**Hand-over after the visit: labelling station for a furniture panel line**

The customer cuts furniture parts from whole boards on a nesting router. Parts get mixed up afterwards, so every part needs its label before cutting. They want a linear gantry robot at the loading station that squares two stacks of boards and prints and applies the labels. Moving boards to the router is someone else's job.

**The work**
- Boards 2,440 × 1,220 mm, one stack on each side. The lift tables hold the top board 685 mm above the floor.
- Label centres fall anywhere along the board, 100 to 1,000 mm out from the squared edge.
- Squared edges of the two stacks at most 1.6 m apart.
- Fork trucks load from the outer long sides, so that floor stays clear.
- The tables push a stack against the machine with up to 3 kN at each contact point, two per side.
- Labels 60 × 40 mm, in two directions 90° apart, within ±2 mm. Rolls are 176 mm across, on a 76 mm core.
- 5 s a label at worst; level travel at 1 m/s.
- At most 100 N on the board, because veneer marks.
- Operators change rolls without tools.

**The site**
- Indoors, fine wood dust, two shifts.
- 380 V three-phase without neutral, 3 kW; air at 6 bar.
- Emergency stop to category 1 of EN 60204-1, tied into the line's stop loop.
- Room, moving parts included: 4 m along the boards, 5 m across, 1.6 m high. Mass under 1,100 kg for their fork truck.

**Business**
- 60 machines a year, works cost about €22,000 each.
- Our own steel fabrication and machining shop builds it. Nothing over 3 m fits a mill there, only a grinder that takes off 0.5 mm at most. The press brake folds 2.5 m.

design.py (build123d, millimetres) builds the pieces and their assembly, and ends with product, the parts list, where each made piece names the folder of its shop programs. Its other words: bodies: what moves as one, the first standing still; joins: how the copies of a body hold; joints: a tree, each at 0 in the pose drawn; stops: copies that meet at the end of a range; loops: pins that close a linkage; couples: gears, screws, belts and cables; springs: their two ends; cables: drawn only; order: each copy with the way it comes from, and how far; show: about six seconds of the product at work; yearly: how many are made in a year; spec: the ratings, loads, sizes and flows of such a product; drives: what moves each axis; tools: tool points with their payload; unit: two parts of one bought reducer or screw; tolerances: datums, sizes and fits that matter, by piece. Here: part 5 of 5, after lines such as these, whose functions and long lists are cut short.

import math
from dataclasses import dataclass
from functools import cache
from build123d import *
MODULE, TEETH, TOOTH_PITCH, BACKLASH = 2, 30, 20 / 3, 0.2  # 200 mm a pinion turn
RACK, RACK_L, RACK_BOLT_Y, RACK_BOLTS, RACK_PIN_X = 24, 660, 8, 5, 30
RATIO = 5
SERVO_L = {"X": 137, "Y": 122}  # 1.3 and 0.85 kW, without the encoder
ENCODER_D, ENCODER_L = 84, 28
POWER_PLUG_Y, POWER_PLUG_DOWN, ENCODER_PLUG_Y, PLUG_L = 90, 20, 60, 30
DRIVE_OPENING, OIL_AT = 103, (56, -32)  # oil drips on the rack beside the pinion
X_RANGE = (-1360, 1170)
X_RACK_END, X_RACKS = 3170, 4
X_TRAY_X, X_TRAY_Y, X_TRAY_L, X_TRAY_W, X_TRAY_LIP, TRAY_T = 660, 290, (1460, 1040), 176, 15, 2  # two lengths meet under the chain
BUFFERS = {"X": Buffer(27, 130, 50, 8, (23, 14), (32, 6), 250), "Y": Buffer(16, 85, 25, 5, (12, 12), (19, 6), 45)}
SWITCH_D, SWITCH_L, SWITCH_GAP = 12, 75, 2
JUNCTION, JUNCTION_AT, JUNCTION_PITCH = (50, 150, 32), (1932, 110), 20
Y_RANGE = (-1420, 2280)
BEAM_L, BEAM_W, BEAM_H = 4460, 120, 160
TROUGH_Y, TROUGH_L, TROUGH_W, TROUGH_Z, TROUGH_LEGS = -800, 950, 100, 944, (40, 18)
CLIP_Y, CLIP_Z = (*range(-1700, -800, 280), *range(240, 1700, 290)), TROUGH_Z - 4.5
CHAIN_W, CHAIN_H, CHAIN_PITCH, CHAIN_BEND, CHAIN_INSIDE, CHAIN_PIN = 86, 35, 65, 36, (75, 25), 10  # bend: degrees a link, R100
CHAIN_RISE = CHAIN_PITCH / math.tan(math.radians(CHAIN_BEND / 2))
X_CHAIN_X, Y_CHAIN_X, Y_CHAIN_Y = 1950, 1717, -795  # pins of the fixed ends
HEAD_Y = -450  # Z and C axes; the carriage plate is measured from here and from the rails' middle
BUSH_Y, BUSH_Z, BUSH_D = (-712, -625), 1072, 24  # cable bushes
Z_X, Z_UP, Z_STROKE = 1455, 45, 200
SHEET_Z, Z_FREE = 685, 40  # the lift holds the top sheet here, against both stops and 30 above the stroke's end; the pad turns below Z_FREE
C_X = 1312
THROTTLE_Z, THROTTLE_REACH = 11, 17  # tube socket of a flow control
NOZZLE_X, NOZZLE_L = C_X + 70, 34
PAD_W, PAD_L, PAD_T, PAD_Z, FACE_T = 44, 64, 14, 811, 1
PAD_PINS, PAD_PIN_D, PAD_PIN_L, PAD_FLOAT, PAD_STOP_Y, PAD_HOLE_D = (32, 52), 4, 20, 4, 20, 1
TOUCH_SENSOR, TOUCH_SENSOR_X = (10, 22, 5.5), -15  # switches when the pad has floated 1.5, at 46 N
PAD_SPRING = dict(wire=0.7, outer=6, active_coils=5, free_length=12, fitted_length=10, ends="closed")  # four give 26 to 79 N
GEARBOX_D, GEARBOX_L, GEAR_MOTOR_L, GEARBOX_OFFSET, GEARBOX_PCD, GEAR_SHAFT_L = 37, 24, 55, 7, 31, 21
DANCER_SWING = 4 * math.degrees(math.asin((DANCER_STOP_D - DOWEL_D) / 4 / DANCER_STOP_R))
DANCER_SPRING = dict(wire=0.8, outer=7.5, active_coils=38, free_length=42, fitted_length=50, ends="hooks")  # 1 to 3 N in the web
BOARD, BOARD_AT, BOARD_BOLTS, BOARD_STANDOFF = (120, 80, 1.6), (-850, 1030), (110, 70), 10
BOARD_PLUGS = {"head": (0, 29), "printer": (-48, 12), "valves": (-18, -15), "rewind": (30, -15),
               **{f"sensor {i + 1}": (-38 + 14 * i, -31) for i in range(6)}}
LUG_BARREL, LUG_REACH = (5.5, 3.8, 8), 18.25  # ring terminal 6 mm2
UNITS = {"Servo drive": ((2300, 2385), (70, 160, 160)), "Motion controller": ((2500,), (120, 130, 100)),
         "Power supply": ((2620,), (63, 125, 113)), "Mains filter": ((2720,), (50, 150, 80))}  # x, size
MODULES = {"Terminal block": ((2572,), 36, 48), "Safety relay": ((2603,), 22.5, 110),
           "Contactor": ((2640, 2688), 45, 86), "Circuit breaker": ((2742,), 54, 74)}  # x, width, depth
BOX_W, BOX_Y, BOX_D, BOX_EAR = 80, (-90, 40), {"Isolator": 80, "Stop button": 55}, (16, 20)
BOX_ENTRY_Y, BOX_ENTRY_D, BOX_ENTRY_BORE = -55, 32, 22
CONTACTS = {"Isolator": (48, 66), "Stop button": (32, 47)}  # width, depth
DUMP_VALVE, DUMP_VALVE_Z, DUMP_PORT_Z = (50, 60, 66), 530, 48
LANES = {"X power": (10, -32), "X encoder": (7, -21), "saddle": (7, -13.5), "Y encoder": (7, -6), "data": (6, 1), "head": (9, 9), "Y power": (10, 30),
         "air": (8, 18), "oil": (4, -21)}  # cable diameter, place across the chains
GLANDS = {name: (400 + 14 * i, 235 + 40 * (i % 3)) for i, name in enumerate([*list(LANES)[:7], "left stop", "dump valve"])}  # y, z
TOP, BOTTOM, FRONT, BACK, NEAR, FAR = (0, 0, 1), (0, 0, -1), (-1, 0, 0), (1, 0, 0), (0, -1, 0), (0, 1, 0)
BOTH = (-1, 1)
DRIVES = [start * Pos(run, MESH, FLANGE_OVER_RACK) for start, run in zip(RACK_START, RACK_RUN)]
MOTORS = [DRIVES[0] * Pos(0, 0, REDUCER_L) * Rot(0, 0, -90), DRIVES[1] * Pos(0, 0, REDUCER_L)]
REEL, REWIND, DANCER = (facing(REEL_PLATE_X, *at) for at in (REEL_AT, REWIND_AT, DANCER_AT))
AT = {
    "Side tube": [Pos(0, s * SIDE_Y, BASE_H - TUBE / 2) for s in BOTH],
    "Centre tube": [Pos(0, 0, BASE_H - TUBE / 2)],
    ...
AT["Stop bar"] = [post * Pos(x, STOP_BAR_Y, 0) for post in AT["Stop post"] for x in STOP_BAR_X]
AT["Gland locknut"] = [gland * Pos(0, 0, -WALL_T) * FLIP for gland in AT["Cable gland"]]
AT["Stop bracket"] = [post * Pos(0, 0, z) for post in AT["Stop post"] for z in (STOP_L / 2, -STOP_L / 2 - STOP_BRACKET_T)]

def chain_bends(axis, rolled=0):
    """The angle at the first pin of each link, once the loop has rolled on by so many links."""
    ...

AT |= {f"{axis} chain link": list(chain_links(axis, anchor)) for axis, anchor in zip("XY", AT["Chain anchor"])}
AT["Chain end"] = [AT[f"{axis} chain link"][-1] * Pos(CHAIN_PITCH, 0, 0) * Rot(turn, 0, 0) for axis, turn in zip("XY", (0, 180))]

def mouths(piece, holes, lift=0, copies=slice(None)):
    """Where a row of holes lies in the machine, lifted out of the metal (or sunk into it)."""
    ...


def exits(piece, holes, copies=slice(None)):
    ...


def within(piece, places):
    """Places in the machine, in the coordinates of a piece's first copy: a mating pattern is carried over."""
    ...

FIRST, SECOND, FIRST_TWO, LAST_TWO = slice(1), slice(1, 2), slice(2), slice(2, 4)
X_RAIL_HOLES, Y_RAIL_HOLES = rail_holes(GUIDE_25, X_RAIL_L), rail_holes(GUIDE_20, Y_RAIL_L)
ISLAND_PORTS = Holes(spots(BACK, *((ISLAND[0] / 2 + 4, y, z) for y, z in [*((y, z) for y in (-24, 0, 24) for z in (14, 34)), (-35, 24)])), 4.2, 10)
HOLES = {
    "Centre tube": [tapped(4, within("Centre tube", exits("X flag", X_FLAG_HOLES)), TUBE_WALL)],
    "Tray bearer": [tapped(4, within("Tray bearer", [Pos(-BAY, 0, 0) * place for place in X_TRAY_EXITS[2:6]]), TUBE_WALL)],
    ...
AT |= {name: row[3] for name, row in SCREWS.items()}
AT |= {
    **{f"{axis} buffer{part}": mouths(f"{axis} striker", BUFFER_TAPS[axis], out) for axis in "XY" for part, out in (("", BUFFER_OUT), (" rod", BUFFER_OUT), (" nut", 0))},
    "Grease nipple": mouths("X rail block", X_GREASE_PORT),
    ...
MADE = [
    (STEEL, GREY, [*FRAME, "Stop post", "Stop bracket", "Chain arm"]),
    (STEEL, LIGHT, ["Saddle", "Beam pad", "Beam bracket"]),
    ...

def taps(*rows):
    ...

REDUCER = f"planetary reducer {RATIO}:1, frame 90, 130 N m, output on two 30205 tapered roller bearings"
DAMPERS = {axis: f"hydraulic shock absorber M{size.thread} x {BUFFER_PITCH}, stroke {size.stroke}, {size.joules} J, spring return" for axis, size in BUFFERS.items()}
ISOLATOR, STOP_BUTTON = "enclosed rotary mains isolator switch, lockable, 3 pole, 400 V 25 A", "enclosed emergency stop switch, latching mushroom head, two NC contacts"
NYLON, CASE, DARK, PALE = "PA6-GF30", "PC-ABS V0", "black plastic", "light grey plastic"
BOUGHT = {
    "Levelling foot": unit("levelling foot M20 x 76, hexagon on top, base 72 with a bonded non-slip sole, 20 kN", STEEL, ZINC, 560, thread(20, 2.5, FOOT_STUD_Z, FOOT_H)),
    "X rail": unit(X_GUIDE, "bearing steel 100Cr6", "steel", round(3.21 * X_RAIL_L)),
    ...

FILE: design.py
PIECES = {name: {"folder": name.lower().replace(" ", "_"), "material": material, "finish": finish, "threads": taps(*HOLES.get(name, ()))}
          for material, finish, names in MADE for name in names} | BOUGHT
PIECES["Liner clasp"]["flexible"] = True


# ---------------------------------------------------------------- order of assembly
def copies(*items):
    """"Post" is every post; "Post-1,3" the first and the third; "A + B" both."""
    found = []
    for item in (part for text in items for part in text.split(" + ")):
        name, _, numbers = item.partition("-")
        found += [name] if name.startswith("@") else [f"{name}-{n}" for n in (numbers.split(",") if numbers else range(1, len(AT[name]) + 1))]
    return found


def share(name, part, parts=2):
    """One of several equal shares of a piece's copies."""
    count = len(AT[name]) // parts
    return span(name, part * count, (part + 1) * count)


def span(name, start, end):
    return f"{name}-" + ",".join(str(n + 1) for n in range(start, end))


def first(item):
    return [{"put": copies(item)}]


def put(way, travel, *items):
    """One step for each item, all from the same side."""
    return [{"put": copies(item), "from": way, "travel": travel} for item in items]


def group(name, steps):
    return [{"group": name, "steps": steps}]


def screw_in(*items):
    """Each screw comes along its own axis."""
    steps = {}
    for copy in copies(*items):
        name, _, n = copy.partition("-")
        steps.setdefault(tuple(round(value) for value in Plane(AT[name][int(n) - 1]).z_dir), []).append(copy)
    return [{"put": screwed, "from": way, "travel": 40} for way, screwed in steps.items()]


def parts_of(bought, n):
    return " + ".join(f"{name}-{n}" for name, piece in BOUGHT.items() if piece["bought"] == bought)


def buffer_steps(axis):
    """Each buffer is set and locked in its striker on the bench."""
    return [step for n, place in enumerate(AT[f"{axis} buffer"], 1) for step in group(f"{axis} buffer {n}", [
        *first(f"{axis} striker-{n}"), *put(tuple(Plane(place).z_dir), 150, parts_of(DAMPERS[axis], n), f"{axis} buffer nut-{n}")])]


def stop_steps():
    """Each stop is welded, painted and given its bars on the bench."""
    return [step for n, place in enumerate(AT["Stop post"]) for step in group(f"stop {n + 1}", [
        *first(f"Stop post-{n + 1}"), *put(tuple(-Plane(place).y_dir), 100, share("Stop bracket", n, 4), share("Stop bar", n, 4)),
        *screw_in(share("Stop bar screw", n, 4))])]


def reducer(i):
    return " + ".join(share(name, i) for name, piece in BOUGHT.items() if piece["bought"] == REDUCER)


def output_steps(i):
    return [*put(BOTTOM, 70, f"Slide plate-{i + 1}", share("Reducer screw", i)), *put(tuple(Plane(AT["Pinion key"][i]).z_dir), 100, f"Pinion key-{i + 1}"),
            *put(BOTTOM, 60, f"Pinion-{i + 1}", f"End washer-{i + 1}", f"End screw-{i + 1}", f"Pinion guard-{i + 1}", share("Guard screw", i))]


def motor_steps(i):
    axis = "XY"[i]
    return [*put(TOP, 250, f"{axis} motor stator + {axis} motor rotor + {axis} motor encoder", share("Motor screw", i)),
            *put((FRONT, NEAR)[i], 85, f"Hub clamp screw-{i + 1}")]


def earthing(way, n):
    return put(way, 30, *(f"Earth {part}-{n}" for part in ("lug", "lock washer", "nut")))


def chain_steps(axis):
    return [{"put": copies(f"{axis} chain link")[odd::2], "in_place": "opened"} for odd in (0, 1)]


BASE_STEPS = [
    *first("Post"), *put(BOTTOM, 30, "Foot plate"), *put(TOP, 700, "Sill", "Cross tube", "Tray bearer"),
    *put(TOP, 100, "Side tube", "Centre tube", "Rail pad", "Rail shoulder", "Rack ledge", "Buffer pedestal"),
    *group("studded wall", [*first("Cabinet wall"), *put(NEAR, 30, "Cover stud")]),
    *group("cabinet", [*first("Cabinet shell"), *put(FRONT, 30, "Cabinet gland plate"), *put(BACK, 30, "Cabinet end plate"), *put(TOP, 30, "Earth stud-2"),
                       *put(FAR, 30, "@studded wall")]),
    *put(NEAR, 30, share("Stop backing", 0)), *put(FAR, 30, share("Stop backing", 1)),
    *put(FAR, 300, "@cabinet", "Stop wall-2"), *put(NEAR, 100, "Stop wall-1", "Plain wall"), *put(FRONT, 100, "End wall"), *put(BACK, 100, "Switch wall"),
    *put(BOTTOM, 120, "Levelling foot"), *put(TOP, 60, "Foot nut"),
    *stop_steps(), *put(NEAR, 100, "@stop 1", "@stop 2"), *put(FAR, 100, "@stop 3", "@stop 4"), *screw_in("Stop post screw"),
    {"put": copies("Cable gland")[:len(GLANDS)], "path": [[-25, 0, 0], [0, -60, 0], [-175, 0, 0], [0, 0, 700]]},
    {"put": copies("Cable gland")[len(GLANDS):], "path": [[60, 0, 0], [0, 0, 700]]},
    *put(BACK, 30, span("Gland locknut", 0, len(GLANDS))), {"put": copies("Gland locknut")[len(GLANDS):], "path": [[-200, 0, 0], [0, 200, 0]]},
    *put(FAR, 260, "Panel standoff"), *put(NEAR, 200, "Standoff nut"),
    *group("panel", [*first("Electrical panel"), *put(FAR, 30, "Earth stud-1")]),
    *put(FAR, 260, "@panel", "Panel screw", *UNITS, "DIN rail", "Switchgear screw", *MODULES), *earthing(FAR, 1), *earthing(TOP, 2),
    *put(FAR, 100, "Mains inlet", "Inlet screw", "Filter regulator", "Air unit screw", "Data socket", "Stop loop socket"),
    *put(BACK, 100, parts_of(ISOLATOR, 1), parts_of(STOP_BUTTON, 1)), *put(FRONT, 100, parts_of(STOP_BUTTON, 2)), *put(NEAR, 100, "Dump valve"), *screw_in("Switch box screw", "Dump valve screw"),
    *put(NEAR, 40, "Wall nut-5,6"), *put(FRONT, 40, "Wall nut-7,8,9,10"), {"put": copies("Wall nut-11,12"), "path": [[120, 0, 0], [0, 0, 700]]},
    {"put": copies("Wall nut-1,2,3,4"), "path": [[0, -32, 0], [0, 0, 15], [-200, 0, 0], [0, 200, 0]]},
    {"put": copies("Socket nut"), "path": [[0, -20, 0], [-200, 0, 0], [0, 200, 0]]},
    *group("cabinet cover", [*first("Cabinet cover"), *put(NEAR, 30, "Earth stud-3"), *earthing(NEAR, 3), *put(FAR, 70, "Filter fan", "Outlet filter")]),
    *put(FAR, 100, "Cabinet gasket", "Cover spacer", "@cabinet cover", "Cover nut"),
    *group("X tray", [*first("Long X tray"), *put(TOP, 30, share("Anchor stud", 0))]),
    *put(TOP, 120, "@X tray", "Short X tray", "X tray screw", "Chain anchor-1", share("Anchor nut", 0), "X rail", "X rail screw", "Rack-1,3", "Rack-2,4",
         span("Rack screw", 0, X_RACKS * RACK_BOLTS), span("Rack dowel", 0, X_RACKS), "X flag", "X flag screw"),
]
X_BUFFER_STEPS = [*put(TOP, 60, "Buffer block-1,2", share("Buffer block screw", 0))]
SADDLE_STEPS = [
    *put(FRONT, 2100, "X rail block-3,4", "X rail block-1,2"), *screw_in("Grease nipple"),
    *group("saddle", [*first("Saddle"), *put(TOP, 120, reducer(0)), *output_steps(0),
                      *put(BOTTOM, 60, "Nut bar", "Jack block-1", share("Jack block screw", 0)), *put(TOP, 60, "Nut bar screw"),
                      *put(NEAR, 40, "Jack screw-1")]),
    {"put": ["@saddle"], "path": [[0, -8, 0], [0, 0, 150]]},  # the pinion comes down beside the rack
    *put(TOP, 200, "Saddle screw", "Proximity switch-1,2,3", "Switch nut-1,2,3", "Lubricator", "Lubricator screw", "Junction box", "Junction box screw", "Beam pad"),
    *motor_steps(0),
    *group("hood", [*first("Chain hood"), *put(BOTTOM, 120, "Chain end-1"), *put(TOP, 30, share("Chain end screw", 0))]),
    *put(TOP, 150, "@hood", "Hood screw"),
    *group("Y tray", [*first("Short Y tray"), *put(TOP, 30, share("Anchor stud", 1))]),
    *group("beam", [
        *first("Beam"), *put(FAR, BEAM_L, span("Slot nut", 0, 8), "Slot nut-10"), *put(NEAR, 800, "Slot nut-9"), *put(BOTTOM, 60, "Photocell", "Photocell bolt"),
        *put(FRONT, 60, "Y rail", "Y rail screw", "Y flag", "Y flag screw"),
        *put(TOP, 60, "Rack-5,7,9", "Rack-6,8,10", span("Rack screw", X_RACKS * RACK_BOLTS, len(AT["Rack screw"])), span("Rack dowel", X_RACKS, len(AT["Rack"]))),
        *put(BACK, 120, "Cable trough", "Trough screw", "Cable clip", "Clip screw"), *put(TOP, 60, "Long Y tray", "@Y tray", "Y tray screw", "Chain anchor-2", share("Anchor nut", 1))]),
    *put(TOP, 60, "Beam bracket", share("Bracket bolt", 0), "Dowel-1,2"), *put(TOP, 400, "@beam"), *put(BOTTOM, 60, "Beam bolt"), *put(BACK, 60, share("Bracket bolt", 1)),
    *buffer_steps("X"), *put(BOTTOM, 40, "@X buffer 1", "@X buffer 2"), *put(TOP, 40, "X striker screw"),
]
Y_BUFFER_STEPS = [*put(FRONT, 60, "Buffer block-3,4", share("Buffer block screw", 1))]
HEAD_STEPS = [
    *put(NEAR, 2100, "Y rail block-1,2", "Y rail block-3,4"), *screw_in("Long grease pipe", "Short grease pipe"), *buffer_steps("Y"),
    *group("cylinder", [*first("Cylinder mount"), *put(TOP, 120, "Z cylinder body + Z cylinder rod"), *put(BOTTOM, 100, "Cylinder screw", "Push rod stud", "Push rod nut-1", "Push rod nut-2"),
                        *put(BACK, 30, "Flow control-1,2"), *put(FAR, 20, "Reed switch")]),
    *group("guide", [*first("Guide block"), *put(TOP, 90, "Ball bush", "Bush keeper", "Keeper screw")]),
    *group("arm", [*first("Pad arm"), *put(TOP, 60, "C actuator body + C actuator shaft", "Guide rod"), *put(BOTTOM, 60, "Actuator screw", "Rod screw-1,2", "Dust nozzle"),
                   *put(BACK, 30, "Flow control-3,4"), *put(TOP, 40, "Air fitting-1")]),
    *group("carrier", [*first("Pad carrier"), *put(BOTTOM, 30, "Pad stop screw", "Touch sensor", "Touch sensor screw")]),
    *group("pad", [*first("Vacuum pad"), *put(BOTTOM, 20, "Pad face"), *put(FRONT, 30, "Air fitting-2"), *put(TOP, 50, "Pad spring", "@carrier", "Pad pin")]),
    *group("carriage", [
        *first("Carriage plate"), *put(BACK, 40, "@Y buffer 1", "@Y buffer 2"),
        *put(FRONT, 100, "Y striker screw", "Cable bush", "Proximity switch-4,5,6", "Switch nut-4,5,6", "Upright", "Upright screw", "Vacuum ejector", "Ejector screw"),
        *put(BACK, 100, "Regulator", "Valve island", "Island screw"), *put(FRONT, 100, "Regulator nut", "@cylinder", "@guide", "Guide block screw"),
        *put(BACK, 80, "Mount screw"), *put(BOTTOM, 320, "Push rod", "@arm", "Rod screw-3", "Thrust washer", "@pad"), *put(BACK, 40, "Carrier set screw")]),
    *put(FRONT, 150, "@carriage", "Carriage screw"),
    *group("Y drive", [*first(reducer(1)), *output_steps(1)]),
    *group("shelf", [*first("Motor shelf"), *put(TOP, 160, "Jack block-2", share("Jack block screw", 1), "@Y drive", "Slide plate screw"),
                     *put(BACK, 60, "Jack screw-2", "Chain arm", "Chain arm screw"), *put(TOP, 60, "Chain end-2"), *put(BOTTOM, 40, share("Chain end screw", 1))]),
    {"put": ["@shelf"], "path": [[3, 0, 0], [0, 0, 2], [5, 0, 0], [0, 0, 420]]},  # the pinion comes down beside the rack, its guard over the tray's edge
    *put(FRONT, 100, "Dowel-3,4", "Shelf screw", "Board standoff", "Head board", "Board screw", "Printer shelf"), *put(FRONT, 40, share("Printer shelf screw", 0)),
    *motor_steps(1),
    *put(FRONT, 150, "Pillar"), *put(BACK, 30, "Pillar back screw"),
    *group("printer", [
        *first("Reel plate"), *put(FRONT, 80, "Reel axle", "Print engine", "Dancer stop pin", "Assist tube", "Assist plug"), *put(BOTTOM, 30, "Assist set screw"),
        *put(BACK, 60, "Axle screw", "Engine washer", "Engine screw", "Assist throttle", "Rewind motor + Rewind motor shaft"),
        *put(TOP, 200, "Peel plate", "Peel plate screw"), *put(FRONT, 90, "Rewind motor screw", "Rewind spindle"), *put(TOP, 40, "Spindle set screw"),
        *put(FRONT, 90, "Dancer washer", "Dancer arm", "Dancer pivot", "Roller washer", "Dancer roller", "Roller pin", "Guide roller", "Guide roller pin",
             "Spring post nut", "Dancer spring screw", "Spring anchor screw"),
        *put(NEAR, 20, "Dancer spring"), *put(FRONT, 90, "Reel hub", "Reel pad", "Rewind drum", "Slip washer", "Slip spring", "Clutch spring", "End washer-3,4", "End screw-3,4"),
        *put(FRONT, 90, "Liner clasp", "Label roll", "Reel collar"), *put(TOP, 40, "Collar screw")]),
    {"put": ["@printer"], "path": [[-5, 0, 0], [0, -5, 0], [-145, 0, 0]]},  # its nose comes in beside the pad
    *put(FRONT, 150, "Pillar front screw"), *put(BACK, 30, share("Printer shelf screw", 1)),
]
COVER_STEPS = [
    *group("motor cover", [*first("Motor cover"), *put(FAR, 20, "Motor cover wall")]), *put(TOP, 330, "@motor cover"),
    *put(FRONT, 30, "Motor cover screw-1,2"), *put(BACK, 30, "Motor cover screw-3,4"),
    *group("printer cover", [*first("Printer cover"), *put(TOP, 20, "Printer cover top")]), *put(FRONT, 250, "@printer cover"), *screw_in("Printer cover screw"),
]
ORDER = [*BASE_STEPS, *SADDLE_STEPS, *X_BUFFER_STEPS, *HEAD_STEPS, *Y_BUFFER_STEPS, *chain_steps("X"), *chain_steps("Y"), *COVER_STEPS]


# ---------------------------------------------------------------- bodies, joins and joints
def members(steps):
    return [copy for step in steps for copy in (members(step["steps"]) if "group" in step else step["put"]) if not copy.startswith("@")]


CHAIN_ENDS = {"X": ("base", "saddle"), "Y": ("saddle", "head")}
LINKS = {axis: [f"{axis} link {n + 1}" for n in range(len(AT[f"{axis} chain link"]))] for axis in "XY"}
SMALL_BODIES = {
    **{f"{axis} pinion": copies(*(f"{name}-{i + 1}" for name in ("Pinion", "Pinion key", "Reducer output shaft", "End washer", "End screw")),
                                share("Output bearing inner ring", i)) for i, axis in enumerate("XY")},
    **{f"{axis} rotor": copies(f"{axis} motor rotor", share("Reducer sun shaft", i), share("Hub clamp screw", i)) for i, axis in enumerate("XY")},
    "lift": copies("Z cylinder rod", "Push rod stud", "Push rod nut", "Push rod", "Guide rod", "Rod screw", "Pad arm", "C actuator body", "Actuator screw", "Dust nozzle",
                   "Flow control-3,4", "Air fitting-1"),
    "carrier": copies("C actuator shaft", "Pad carrier", "Carrier set screw", "Thrust washer", "Pad stop screw", "Pad spring", "Touch sensor", "Touch sensor screw"),
    "pad": copies("Vacuum pad", "Pad face", "Air fitting-2", "Pad pin"),
    "reel": copies("Reel hub", "Reel pad", "Label roll", "Reel collar", "Collar screw"),
    "rewind": copies("Rewind motor shaft", "Rewind spindle", "Spindle set screw", "Slip washer-2", "Clutch spring", "End washer-4", "End screw-4"),
    "drum": copies("Rewind drum", "Liner clasp"),
    "dancer": copies("Dancer arm", "Roller washer-1", "Roller pin", "Dancer spring screw", "Spring post nut-1"),
    "dancer roller": copies("Dancer roller"),
    "isolator": copies("Isolator knob"),
    "stop button": copies("Stop button head-1"),
    "left stop button": copies("Stop button head-2"),
    **{f"{axis} buffer {n}": copies(f"{axis} buffer rod-{n}") for axis in "XY" for n in (1, 2)},
    **{body: [copy] for axis in "XY" for body, copy in zip(LINKS[axis], copies(f"{axis} chain link"))},
}
TAKEN = {copy for body in SMALL_BODIES.values() for copy in body}
BODIES = {body: [copy for copy in members(steps) if copy not in TAKEN] for body, steps in {
    "base": BASE_STEPS + X_BUFFER_STEPS, "saddle": SADDLE_STEPS + Y_BUFFER_STEPS, "head": HEAD_STEPS + COVER_STEPS}.items()} | SMALL_BODIES


def join(kind, items, others):
    """Joins copies pair by pair, or all of them to one."""
    ones, twos = copies(items), copies(others)
    return [[one, two, kind] for one, two in zip(ones, twos * (len(ones) // len(twos)))]


JOINS = [
    *join("weld", "Post-1,5,2,6,3,7,4,8 + Rail pad", "Side tube"), *join("weld", "Rail shoulder", "Rail pad"), *join("weld", "Foot plate", "Post"),
    *join("weld", "Sill", "Post-1,2,3,5,6,7"), *join("weld", "Sill", "Post-2,3,4,6,7,8"),
    *join("weld", "Cross tube + Tray bearer", "Post-1,2,3,4"), *join("weld", "Cross tube + Tray bearer", "Post-5,6,7,8"),
    *join("weld", "Cross tube-5 + Tray bearer + Rack ledge + End wall + Switch wall", "Centre tube"),
    *join("weld", "Buffer pedestal + Stop wall-1 + Plain wall", "Side tube-1"), *join("weld", "Stop wall-2 + Cabinet wall", "Side tube-2"),
    *(weld for behind in ("Sill-1,4,3,6", "Post-2,6,3,7", "Stop backing-2,4") for weld in join("weld", "Stop wall + Plain wall + Cabinet wall", behind)),
    *join("weld", "Stop backing", "Sill-1,2,4,5"), *join("weld", "Stop backing-1,3,2,4", "Side tube"), *join("weld", "Buffer pedestal", "Cross tube-5 + Tray bearer-3"),
    *join("weld", "Post-1,4,5,8", "End wall + Switch wall"), *join("weld", "Stop bracket", "Stop post-1,1,2,2,3,3,4,4"),
    *join("weld", "Cabinet gland plate + Cabinet end plate + Cabinet wall", "Cabinet shell"),
    *join("weld", "Motor cover wall + Printer cover top", "Motor cover + Printer cover"),
    *join("press", "Cover stud", "Cabinet wall"), *join("weld", "Earth stud", "Electrical panel + Cabinet shell + Cabinet cover"),
    *join("weld", "Anchor stud-1,3,2,4", "Long X tray + Short Y tray"),
    # m6 dowels in H7 holes only locate what screws hold; the spring pin is 0.4 over its hole. All are drawn at their nominal size
    *join("press", "Rack dowel", "Rack"), *join("press", "Dowel-1,2", "Saddle"), *join("press", "Dowel-3,4", "Carriage plate"), *join("press", "Dancer stop pin", "Reel plate"),
    *join("clamp", "Liner clasp", "Rewind drum"),
    *join("snap", "Cable bush", "Carriage plate"), *join("snap", "Filter fan + Outlet filter", "Cabinet cover"),
    *join("clamp", "Reducer sun shaft", "X motor rotor + Y motor rotor"), *join("clamp", "Reed switch", "Z cylinder body"),
    *join("snap", " + ".join(MODULES), "DIN rail"), *join("glue", "Pad face", "Vacuum pad"),
]


def joint(name, kind, on, moves, place, axis, span=None, **more):
    return {"name": name, "type": kind, "on": on, "moves": moves, "at": list(place.position), "axis": list(axis), **({"range": list(span)} if span else {}), **more}


def chain_hinges(axis):
    bodies = [CHAIN_ENDS[axis][0], *LINKS[axis]]
    return [joint(link, "hinge", before, link, place, -Plane(place).y_dir, (-bend, CHAIN_BEND - bend), limp=True)
            for before, link, place, bend in zip(bodies, LINKS[axis], AT[f"{axis} chain link"], chain_bends(axis))]


def rolled_to(axis, rolled):
    """An axis and its chain's hinges, once the loop has rolled on by so many links: two pitches of travel for each."""
    bends = zip(LINKS[axis], chain_bends(axis, rolled), chain_bends(axis))
    return {axis: 2 * CHAIN_PITCH * rolled} | {link: now - drawn for i, (link, now, drawn) in enumerate(bends) if i not in SAGS[axis]}


SAGS = {"X": (1, 18), "Y": (9, 25)}
JOINTS = [
    joint("X", "slide", "base", "saddle", AT["X rail block"][0], BACK, X_RANGE),
    joint("Y", "slide", "saddle", "head", AT["Y rail block"][0], FAR, Y_RANGE),
    joint("Z", "slide", "head", "lift", AT["Z cylinder rod"][0], BOTTOM, (-Z_UP, Z_STROKE - Z_UP), after=rolled_to("Y", -4)),
    joint("C", "hinge", "lift", "carrier", AT["C actuator shaft"][0], BOTTOM, (0, 90), after=rolled_to("Y", -4) | {"Z": Z_FREE}),
    joint("pad float", "slide", "carrier", "pad", AT["Pad carrier"][0], TOP, (0, PAD_FLOAT), holds_by="load"),
    *(joint(f"{axis} {part}", "hinge", CHAIN_ENDS[axis][1], f"{axis} {part}", place, TOP)
      for part, places in (("pinion", DRIVES), ("rotor", MOTORS)) for axis, place in zip("XY", places)),
    joint("reel", "hinge", "head", "reel", AT["Label roll"][0], FRONT, holds_by=["Slip washer-1", "Reel hub-1"]),
    joint("rewind", "hinge", "head", "rewind", REWIND, FRONT),
    joint("drum slip", "hinge", "rewind", "drum", AT["Rewind drum"][0], FRONT, holds_by=["Slip washer-2", "Rewind drum-1"]),
    joint("dancer", "hinge", "head", "dancer", AT["Dancer arm"][0], BACK, (0, DANCER_SWING)),
    joint("dancer roller", "hinge", "dancer", "dancer roller", AT["Dancer roller"][0], FRONT),
    joint("isolator", "hinge", "base", "isolator", AT["Isolator knob"][0], BACK, (0, 90), holds_by=["Isolator knob-1", "Isolator plate-1"]),
    *(joint(name, "slide", "base", name, AT["Stop button head"][n - 1], way, (0, 5), holds_by=[f"Stop button head-{n}", f"Stop button collar-{n}"])
      for n, name, way in ((1, "stop button", FRONT), (2, "left stop button", BACK))),
    *(joint(f"{axis} buffer {n}", "slide", CHAIN_ENDS[axis][1], f"{axis} buffer {n}", place, -Plane(place).z_dir, (0, BUFFERS[axis].stroke), holds_by="load")
      for axis in "XY" for n, place in enumerate(AT[f"{axis} buffer"], 1)),
    *chain_hinges("X"), *chain_hinges("Y"),
]


# ---------------------------------------------------------------- cables and hoses
def lay(d, body, *corners):
    """A cable's way over one body: straight from corner to corner, each corner rounded to 3.3 diameters."""
    corners = [Vector(corner) for corner in corners]
    ways = [(end - start).normalized() for start, end in zip(corners, corners[1:])]
    points = [(corners[0], ways[0])]
    for corner, before, after in zip(corners[1:], ways, ways[1:]):
        reach = 3.3 * d * math.tan(math.radians(before.get_angle(after) / 2))
        points += [(corner - before * reach, before), (corner + after * reach, after)]
    return [[body, list(point), list(way)] for point, way in [*points, (corners[-1], ways[-1])]]


def in_chain(axis, lane):
    return [[body, list((place * Pos(CHAIN_PITCH / 2, lane, 0)).position), list(Plane(place).x_dir)] for body, place in zip(LINKS[axis], AT[f"{axis} chain link"])]


def cable(d, finish, **ways):
    return {"d": d, "finish": finish, "through": [point for body, corners in ways.items() for point in lay(d, body, *corners)]}


def at(piece, point=(0, 0, 0), copy=1):
    """A point of a piece, in the machine."""
    return (AT[piece][copy - 1] * Pos(*point)).position


def approach(end, way, length):
    return [Vector(end) + Vector(way) * length, end]


def plug(name, length=25, side=0):
    x, y = BOARD_PLUGS[name]
    return approach(at("Head board", (x + side, y, BOARD[2])), FRONT, length)


def fitting(copy, length=27):
    return [at("Air fitting", (0, 0, 4 + length), copy), at("Air fitting", (0, 0, 4), copy)]


def throttle(copy, length=35):
    return approach(at("Flow control", (6, 0, THROTTLE_Z), copy), FAR, length)


def lug(copy, length=25):
    return [at("Earth lug", (LUG_REACH + reach, 0, LUG_BARREL[0] / 2), copy) for reach in (length, 0)]


def power_plug(axis, length):
    return [at(f"{axis} motor stator", (PLUG_L + x, POWER_PLUG_Y, SERVO_L[axis] - POWER_PLUG_DOWN)) for x in (length, 0)]


def encoder_plug(axis, length):
    return [at(f"{axis} motor encoder", (PLUG_L + x, ENCODER_PLUG_Y, ENCODER_L / 2)) for x in (length, 0)]


def socket(number, length):
    return approach(at("Junction box", (0, (number - 4) * JUNCTION_PITCH, JUNCTION[2] + 10)), TOP, length)


def port(number, length):
    return approach(mouths("Valve island", ISLAND_PORTS, -9)[number - 1].position, FAR, length)[::-1]


X_LOW, Y_LOW = (anchor.position.Z for anchor in AT["Chain anchor"])
X_HIGH, Y_HIGH = X_LOW + CHAIN_RISE, Y_LOW + CHAIN_RISE
SHEATH, HOSE, OIL, EARTH = "grey rubber", "light grey plastic", "white plastic", "green plastic"

def from_cabinet(name, x, z):
    """Down from a unit, out through its gland, and across the base."""
    y, level = GLANDS[name]
    return [(x, y, z), (x, y, level), (2150, y, level), (2020, y - 50, 520 + level / 4), (1790, X_TRAY_Y + LANES[name][1], 620)]


def trunk(name, finish, base=(), saddle=(), head=()):
    """A line that runs in the X chain, the Y chain or both."""
    d, lane = LANES[name]
    y, x, floor = X_TRAY_Y + lane, Y_CHAIN_X - lane, TROUGH_Z + TRAY_T + d / 2 + 0.5
    points = []
    if base:
        points += lay(d, "base", *base, (1790, y, X_LOW), (X_CHAIN_X - 25, y, X_LOW)) + in_chain("X", lane)
        saddle = [(1995, y, X_HIGH), *(saddle or [(x, y, X_HIGH), (x, 190, floor)])]
    if not head:
        return {"d": d, "finish": finish, "through": points + lay(d, "saddle", *saddle)}
    points += lay(d, "saddle", *saddle, (x, -882, floor), (x, -882, Y_LOW), (x, Y_CHAIN_Y - 25, Y_LOW)) + in_chain("Y", lane)
    return {"d": d, "finish": finish, "through": points + lay(d, "head", (x, -680, Y_HIGH), *head)}


def into_box(name, copy=1, side=0):
    """Through a switch box's rear entry to its contacts."""
    depth = BOX_D[name] - 25
    return [at(f"{name} box", (side, y, z), copy) for y, z in ((BOX_ENTRY_Y, 2 * side - 60), (BOX_ENTRY_Y, depth), (-CONTACTS[name][0] / 2, depth))]


def to_engine(side, x):
    """Down behind the reel plate and along its nose."""
    end = at("Print engine", (side, 0, 0))
    return [(x, -660, 940), (x, -640, end.Z), (x, end.Y, end.Z), end]


# Rails
#   380 V three-phase, 16 A, no neutral: inlet, isolator, C16 breaker, filter, two contactors in series, both servo drives (5.4 A, 14 A peak each).
#   24 V, 10 A: the three-phase power supply behind the filter feeds four fused terminals: controller and fan (0.7 A, fuse 2 A), safety relay and
#   contactor coils (0.6 A, 2 A), saddle cable (0.6 A, 2 A), and the safety relay's first instant contact (3.4 A, 6.3 A).
#   Switched 24 V, behind that contact: the dump valve, and the head cable (5 A on the head board) with all valves, the rewind motor and the print engine.
#   Earth: inlet to the panel's stud; from the earth terminal to the frame's and the cover's studs; to saddle and head by the motor cables' earth cores.
#   Heat: about 100 W in use and 200 W at rated load; walls and fan keep the cabinet 10 to 20 K over the room.
# Stop, category 1 of EN 60204-1
#   Both stop buttons and the line's stop loop lie in series, on two channels, at the safety relay; the line's reset button comes in by the same socket.
#   At once: the switched 24 V goes, so Z, C, rewind and printer are dead and the dump valve vents the air. The second instant contact
#   opens controller input 12 and both drives' quick stop: they brake into their resistors, in 0.1 s.
#   After 0.3 s: the delayed contacts open both drives' STO and drop both contactors, whose mirror contacts lie in the reset loop.
#   Without mains the drives short the windings. No holding brakes: both axes are level.
# Loads and inputs
#   X and Y motors: drives 1 and 2, "X power" and "Y power", 4 x 1.5 mm2 screened. Their encoders: the same drives, "X encoder" and "Y encoder".
#   X limit and slow-down switches, lubricator: junction box, "saddle" cable, controller inputs 1 to 5 and output 1.
#   Y limit and slow-down switches, reed switch (up), touch sensor (down), vacuum sensor: head board, "head" cable, controller inputs 6 to 11.
#   Z, C, vacuum and blow valves, rewind motor: MOSFETs 1 to 5 of the head board, controller outputs 2 to 6. The dump valve's pressure sensor: input 13.
#   Print engine: 24 V from the head board, labels and the roll's end by the "data" cable.
# Air, 6 bar: lockable filter regulator, dump valve, 8 mm hose, valve island. The blow valve feeds the dust nozzle and the assist tube.
#   Z lifts through the lower regulator, 2.5 bar and 103 N, and goes down through the upper one, 1.5 bar and 74 N plus its own 22 N: the sides nearly balance
CABLES = [
    # in the cabinet
    cable(9, SHEATH, base=[(2870, 555, 250), (2870, 470, 250), (3153, 470, 250), (3153, 470, 575), *into_box("Isolator", side=5)]),  # inlet to isolator
    cable(9, SHEATH, base=[*into_box("Isolator", side=-5)[::-1], (3133, 440, 575), (3133, 440, 382), (2758, 440, 382), (2758, 440, 325)]),  # to the breaker
    cable(9, SHEATH, base=[(2742, 452, 254), (2742, 530, 254), (2732, 530, 420), (2732, 472, 420)]),  # to the filter
    cable(9, SHEATH, base=[(2702, 400, 380), (2702, 400, 325)]),  # to the first contactor
    cable(9, SHEATH, base=[(2700, 430, 245), (2700, 430, 208), (2630, 430, 208), (2630, 430, 245)]),  # to the second
    *(cable(9, SHEATH, base=[(start, 464, 316), (start, y, 316), (end, y, 316), (end, y, 375)]) for start, y, end in ((2640, 535, 2300), (2625, 520, 2385))),
    cable(6, SHEATH, base=[(2720, 400, 530), (2720, 400, 565), (2640, 400, 565), (2640, 400, 517.5)]),  # filter to power supply
    cable(6, SHEATH, base=[(2600, 410, 392.5), (2600, 410, 370), (2578, 410, 347), (2578, 410, 325)]),  # 24 V to the terminals
    cable(5, SHEATH, base=[(2557, 410, 325), (2557, 410, 390)]),  # to the controller
    cable(4, SHEATH, base=[(2566, 415, 245), (2566, 415, 220), (2598, 415, 220), (2598, 415, 245)]),  # to the safety relay
    *(cable(4, SHEATH, base=[(2606, y, 325), (2606, y, 345), (x, y, 345), (x, y, 325)]) for x, y in ((2640, 425), (2680, 450))),  # to the coils
    cable(6, SHEATH, base=[*into_box("Stop button")[::-1], (3140, -340, 605), (3140, 380, 605), (3020, 470, 475), (2840, 470, 475), (2780, 555, 475),
                           (2603, 555, 475), (2603, 555, 285), (2603, 502, 285)]),  # stop buttons to safety relay
    cable(6, SHEATH, base=[*into_box("Stop button", 2)[::-1], (100, 490, 170), (2050, 490, 170), (2120, 490, 275), (2170, 498, 275), (2260, 498, 275),
                           (2450, 528, 275), (2597, 528, 275), (2597, 502, 275)]),
    cable(6, SHEATH, base=[(2597, 502, 295), (2597, 545, 295), (2450, 545, 295), (2400, 505, 300), (2270, 512, 315), (2175, 512, 315), (2165, 490, 335), (2060, 490, 480),
                           *approach(at("Dump valve", (60, 0, DUMP_PORT_Z)), BACK, 40)]),  # switched 24 V to the dump valve
    cable(5, SHEATH, base=[(2596, 470, 325), (2596, 470, 358), (2540, 470, 358), (2540, 470, 390)]),  # switched 24 V for the head cable, and the stop signal
    *(cable(4, SHEATH, base=[(2596, y, 325), (2596, y, z), (x, y, z), (x, y, 375)]) for x, y, z in ((2328, 438, 340), (2412, 448, 350))),  # quick stop and STO
    *(cable(5, SHEATH, base=[(start, 410, z), (start, 410, 565), (end, 410, 565), (end, 410, 535)]) for start, z, end in ((2470, 520, 2400), (2370, 535, 2315))),  # bus
    cable(5, SHEATH, base=[(2860, 571, 545), (2860, 477, 545), (2530, 477, 545), (2530, 477, 520)]),  # data socket to controller
    cable(5, SHEATH, base=[(2895, 571, 545), (2895, 525, 545), (2895, 525, 432), (2603, 525, 432), (2603, 525, 300), (2603, 502, 300)]),  # stop loop
    cable(4, SHEATH, base=[(2572, 426, 254), (2572, 505, 254), (2572, 505, 215), (2330, 505, 215), *approach(at("Filter fan", (0, 0, -50)), NEAR, 34)]),
    cable(6, EARTH, base=[(2855, 555, 240), (2855, 395, 240), (2830, 395, 393), *lug(1)]),
    cable(5, EARTH, base=[(2584, 426, 254), (2584, 512, 254), *lug(2)]),
    cable(5, EARTH, base=[(2584, 415, 245), (2584, 415, 202), (2420, 530, 202), (2420, 584, 254), *lug(3)]),  # long enough to lay the cover down
    # in the chains
    trunk("X power", SHEATH, from_cabinet("X power", 2285, 375), [(1865, 258, X_HIGH), *power_plug("X", 120)]),
    trunk("X encoder", SHEATH, from_cabinet("X encoder", 2315, 375), [(1850, 269, X_HIGH), (1850, 200, 990), *encoder_plug("X", 120)]),
    trunk("saddle", SHEATH, from_cabinet("saddle", 2460, 390), [(1830, 276.5, X_HIGH), (1830, 170, X_HIGH), *socket(7, 27)]),
    trunk("Y power", SHEATH, from_cabinet("Y power", 2370, 375), head=[(1687, -724, Y_HIGH), *power_plug("Y", 49)]),
    trunk("Y encoder", SHEATH, from_cabinet("Y encoder", 2400, 375), head=[(1723, -716, Y_HIGH), (1723, -716, 1327), *encoder_plug("Y", 41)]),
    trunk("head", SHEATH, from_cabinet("head", 2515, 390),
          head=[(1708, -727, Y_HIGH), (1670, -727, 1215), (1545, -716, BUSH_Z), (1420, -716, BUSH_Z), *plug("head", 63)]),
    trunk("data", SHEATH, from_cabinet("data", 2485, 390),
          head=[(1716, -716, Y_HIGH), (1670, -716, 1200), (1590, -716, 1125), (1545, -707, BUSH_Z), (1400, -707, BUSH_Z), *to_engine(-4, 1395)]),
    cable(8, HOSE, base=[at("Filter regulator", (0, 0, -5)), *approach(at("Dump valve", (0, -17, DUMP_PORT_Z)), BOTTOM, 83)]),
    trunk("air", HOSE, [*approach(at("Dump valve", (0, 17, DUMP_PORT_Z)), TOP, 73)[::-1], (1790, 308, 620)],
          head=[(1699, -712, Y_HIGH), (1699, -712, 1274), (1699, -530, 1274), *approach(at("Valve island", (-12, 28, 47)), BACK, 50)]),
    trunk("oil", OIL, saddle=[(1860, -310, 972), (1738, -310, 972), (1738, -400, 948.5)],
          head=[(1738, -712, Y_HIGH), (1738, -701, 1125), at("Slide plate", (*OIL_AT, 59), 2), at("Slide plate", (*OIL_AT, -28), 2)]),
    # on the saddle
    cable(4, OIL, saddle=[(1860, -290, 972), (1835, -290, 972), (1835, -62, 870), at("Slide plate", (*OIL_AT, 54)), at("Slide plate", (*OIL_AT, -14))]),
    *(cable(4, SHEATH, saddle=[at("Proximity switch", (0, 0, SWITCH_L), n), at("Proximity switch", (0, 0, 118), n), *socket(4 - n, 23)]) for n in (1, 2, 3)),
    cable(4, SHEATH, saddle=[(1660, -1780, 825), (1680, -1780, 825), (1663, -1700, CLIP_Z), (1663, 110, CLIP_Z), *socket(4, 62.5)]),
    cable(4, SHEATH, saddle=[(1558, 1797, 838), (1675, 1797, 838), (1663, 1700, CLIP_Z), (1663, 130, CLIP_Z), *socket(5, 62.5)]),
    cable(5, SHEATH, saddle=[(1940, -300, 972), (2010, -300, 972), (2010, 150, 905), *socket(6, 28)]),
    # on the head
    *(cable(4, SHEATH, head=[at("Proximity switch", (0, 0, SWITCH_L), n + 3), at("Proximity switch", (0, 0, 100), n + 3), *plug(f"sensor {n + 3}", 30 + 6 * n)]) for n in (1, 2, 3)),
    cable(2.5, SHEATH, head=[at("Reed switch", (0, 1.7, 0)), at("Reed switch", (70, 1.7, 0)), (1525, -428.3, 1110), (1522, -619, BUSH_Z + 3),
                             (1470, -619, BUSH_Z + 3), (1465, -700, 1000), *plug("sensor 2", 24)]),
    cable(2.5, SHEATH, head=[(1479, -520, 1218), (1479, -520, 1242), (1479, -468, 1242), (1545, -468, 1242), (1545, -468, 1110), (1524, -625, 1079), (1475, -625, 1079),
                             (1460, -690, 1000), *plug("sensor 3", 29)]),
    cable(5, SHEATH, head=[(1525, -518, 1190), (1525, -518, 1125), (1530, -628, 1069), (1455, -628, 1069), (1450, -700, 1020), *plug("valves", 35)]),
    cable(5, SHEATH, head=[*to_engine(4, 1385)[::-1], (1385, -700, 1010), *plug("printer", 45)]),
    *(cable(1.6, finish, head=[*approach(at("Rewind motor", (s * 11, -GEARBOX_OFFSET, -GEAR_MOTOR_L - 5)), BACK, 12)[::-1], *plug("rewind", 50, 1.25 * s)])
      for s, finish in zip(BOTH, ("red plastic", DARK))),
    # air: cylinder, regulators, ejector, vane actuator, pad and nozzle
    cable(4, HOSE, head=[*port(1, 27), (1475, -464, 1203), (1475, -516, 1203)]),
    cable(4, HOSE, head=[*port(5, 51), (1560, -440, 1339), (1560, -522, 1339), (1531, -522, 1339)]),
    cable(4, HOSE, head=[(1531, -538, 1339), (1570, -538, 1339), (1570, -409, 1339), *throttle(2)]),
    cable(4, HOSE, head=[*port(6, 31), (1570, -460, 1297), (1570, -522, 1297), (1531, -522, 1297)]),
    cable(4, HOSE, head=[(1531, -538, 1297), (1582, -538, 1297), (1582, -409, 1310), (1530, -409, 1166), *throttle(1)]),
    cable(4, HOSE, head=[*port(7, 30), (1519, -461, 1102), (1420, -461, 1102), (1371, -560, 1060), *approach(at("Assist throttle", (6, 0, THROTTLE_Z)), NEAR, 63)]),
    # these hang free in an arch, with slack for the whole stroke
    *(cable(4, HOSE, head=[*port(number, 491 + y), (1346, y, z)], lift=[(1346, y, 960), *throttle(copy, 444 + y)])
      for number, copy, y, z in ((2, 4, -398, 1256), (3, 3, -392, 1280))),
    cable(4, HOSE, head=[*port(4, 111), (NOZZLE_X, -380, 1268)], lift=fitting(1, 80)),
    cable(4, HOSE, head=[(1475, -516, 1183), (1475, -495, 1183), (1346, -495, 1256)], lift=[(1340, -462, 930), (1290, -430, 910)],
          pad=[(1257, HEAD_Y, 850), *fitting(2, 29)]),
    cable(2.5, SHEATH, head=[*plug("sensor 1", 19)[::-1], (1465, -700, 1000), (1470, -619, BUSH_Z - 3), (1522, -619, BUSH_Z - 3), (1521, -403, 1110), (1521, -403, 1245), (1346, -403, 1245)],
          lift=[(1335, -425, 930), (1285, -425, 905)], carrier=[(1265, HEAD_Y, 860), *approach(at("Touch sensor", (-TOUCH_SENSOR[0] / 2, 0, 2)), FRONT, 27)]),
    # the label web: over the dancer, under a roller, through the print engine, round the peel edge, under two rollers to the drum; it is 44 wide
    cable(0.5, "white paint", head=[(C_X, y, z) for y, z in ((-869, 1072), (-717, 1045.6), (-709.6, 1039), (-667.7, 859), (-662.6, 854.5), (-482.2, 854.5), (-482.2, 851.5),
                                                            (-522.4, 822.6), (-683.4, 822.6), (-775.7, 922.8))]),
]


RAPID = 1000  # mm a second
LABELS = [(-9, -9, 0), (-3, -4, 90), (2, -9, 0)]  # X and Y in links that the loops roll on by, and C


def travel(start, end):
    """Both axes run at full speed, a link at a time."""
    count = max(abs(b - a) for a, b in zip(start, end))
    for n in range(1, count + 1):
        x, y = (rolled_to(axis, a + max(-n, min(n, b - a))) for axis, a, b in zip("XY", start, end))
        yield {"move": x | y, "seconds": 2 * CHAIN_PITCH / RAPID, "steady": True}


def labelling():
    here = (0, 0)
    yield {"move": {"Z": -Z_UP}, "seconds": 0.2}
    for n, (x, y, turn) in enumerate(LABELS, 1):
        way = list(travel(here, (x, y)))
        for i, step in enumerate(way, 1):  # the label feeds on the way
            part = i / len(way)
            fed = n - 1 + part
            yield step | {"move": step["move"] | {"rewind": 270 * fed, "drum slip": -30 * fed, "reel": 40 * fed, "dancer": 8 * part, "dancer roller": 355 * fed}}
        yield {"move": {"Z": Z_FREE, "dancer": 0}, "seconds": 0.22, "steady": True}  # the pad turns only below the peel plate
        yield {"move": {"Z": PAD_Z - FACE_T - SHEET_Z, "C": turn}, "seconds": 0.3, "steady": True}
        yield {"move": {"Z": Z_FREE, "C": 0}, "seconds": 0.3, "steady": True}
        yield {"move": {"Z": -Z_UP}, "seconds": 0.22, "steady": True}
        here = (x, y)
    yield from travel(here, (0, 0))


product = {
    "name": "Linear gantry loading and labelling robot",
    "yearly": 60,
    "pieces": PIECES,
    "bodies": BODIES,
    "joins": JOINS,
    "joints": JOINTS,
    "loops": [{"between": [CHAIN_ENDS[axis][1], LINKS[axis][-1]], "at": list(end.position), "axis": list(Plane(end).y_dir)} for axis, end in zip("XY", AT["Chain end"])],
    "couples": [
        *({"follows": f"{axis} pinion", "drive": axis, "ratio": 360 / (TEETH * TOOTH_PITCH), "between": [f"Pinion-{n}", f"Rack-{rack}"]} for axis, n, rack in (("X", 1, 2), ("Y", 2, 8))),
        *({"follows": f"{axis} rotor", "drive": f"{axis} pinion", "ratio": RATIO, "between": [f"Reducer sun shaft-{n}", f"Reducer output shaft-{n}"], "unit": True}
          for n, axis in enumerate("XY", 1))],
    "drives": [
        {"joint": "X", "by": ["X motor stator-1", "X motor rotor-1"], "rated": 1200, "peak": 3400, "speed": RAPID},
        {"joint": "Y", "by": ["Y motor stator-1", "Y motor rotor-1"], "rated": 800, "peak": 2100, "speed": RAPID},
        {"joint": "Z", "by": ["Z cylinder body-1", "Z cylinder rod-1"], "rated": 103, "peak": 103, "speed": 400},  # upward at 2.5 bar; 74 N down
        {"joint": "C", "by": ["C actuator body-1", "C actuator shaft-1"], "rated": 0.85, "peak": 0.85, "speed": 300},
        {"joint": "rewind", "by": ["Rewind motor-1", "Rewind motor shaft-1"], "rated": 0.35, "peak": 1, "speed": 600}],
    "tools": [{"on": "Vacuum pad-1", "at": [C_X, HEAD_Y, PAD_Z], "payload_kg": 0.1}],
    "stops": [{"joint": "pad float", "at": 0, "between": ["Pad pin-1", "Pad carrier-1"]},
              {"joint": "pad float", "at": PAD_FLOAT, "between": ["Vacuum pad-1", "Pad stop screw-1"]},
              *({"joint": "dancer", "at": end, "between": ["Dancer arm-1", "Dancer stop pin-1"]} for end in (0, DANCER_SWING))],
    "springs": [*({"copy": f"Pad spring-{n}", "from": ["pad", list(at("Pad spring", copy=n))], "to": ["carrier", list(at("Pad spring", (0, 0, PAD_SPRING["fitted_length"]), n))]}
                  for n in range(1, 5)),
                {"copy": "Dancer spring-1", "from": ["dancer", list(at("Dancer spring"))], "to": ["head", list(at("Dancer spring", (0, 0, DANCER_SPRING["fitted_length"])))]}],
    "cables": CABLES,
    "order": ORDER,
    "show": list(labelling()),
    # The rails' holes are spotted through the rails, and each row is gauged at its ends. The bought racks are pinned only once they are set.
    "tolerances": {"Beam": {"general": "ISO 2768-mK", "features": [{"at": list(spot.position), "position": 0.8} for rail in (FIRST, SECOND) for end in (0, -1)
                                                                   for spot in within("Beam", [exits("Y rail", Y_RAIL_HOLES, rail)[end]])]},
                   "together": [["Carriage plate", "Motor shelf"], ["Saddle", "Beam bracket"]]},
    "spec": {"size": [None, BEAM_L, None], "volts": 380, "watts": 3000,
             "flows": [{"of": "air", "bar": 6, "in": list(at("Air fitting", (0, 0, 1))), "out": list(at("Dust nozzle", (0, 0, 2 - NOZZLE_L))), "bore": 1.5}],
             "grams": 900000},
}
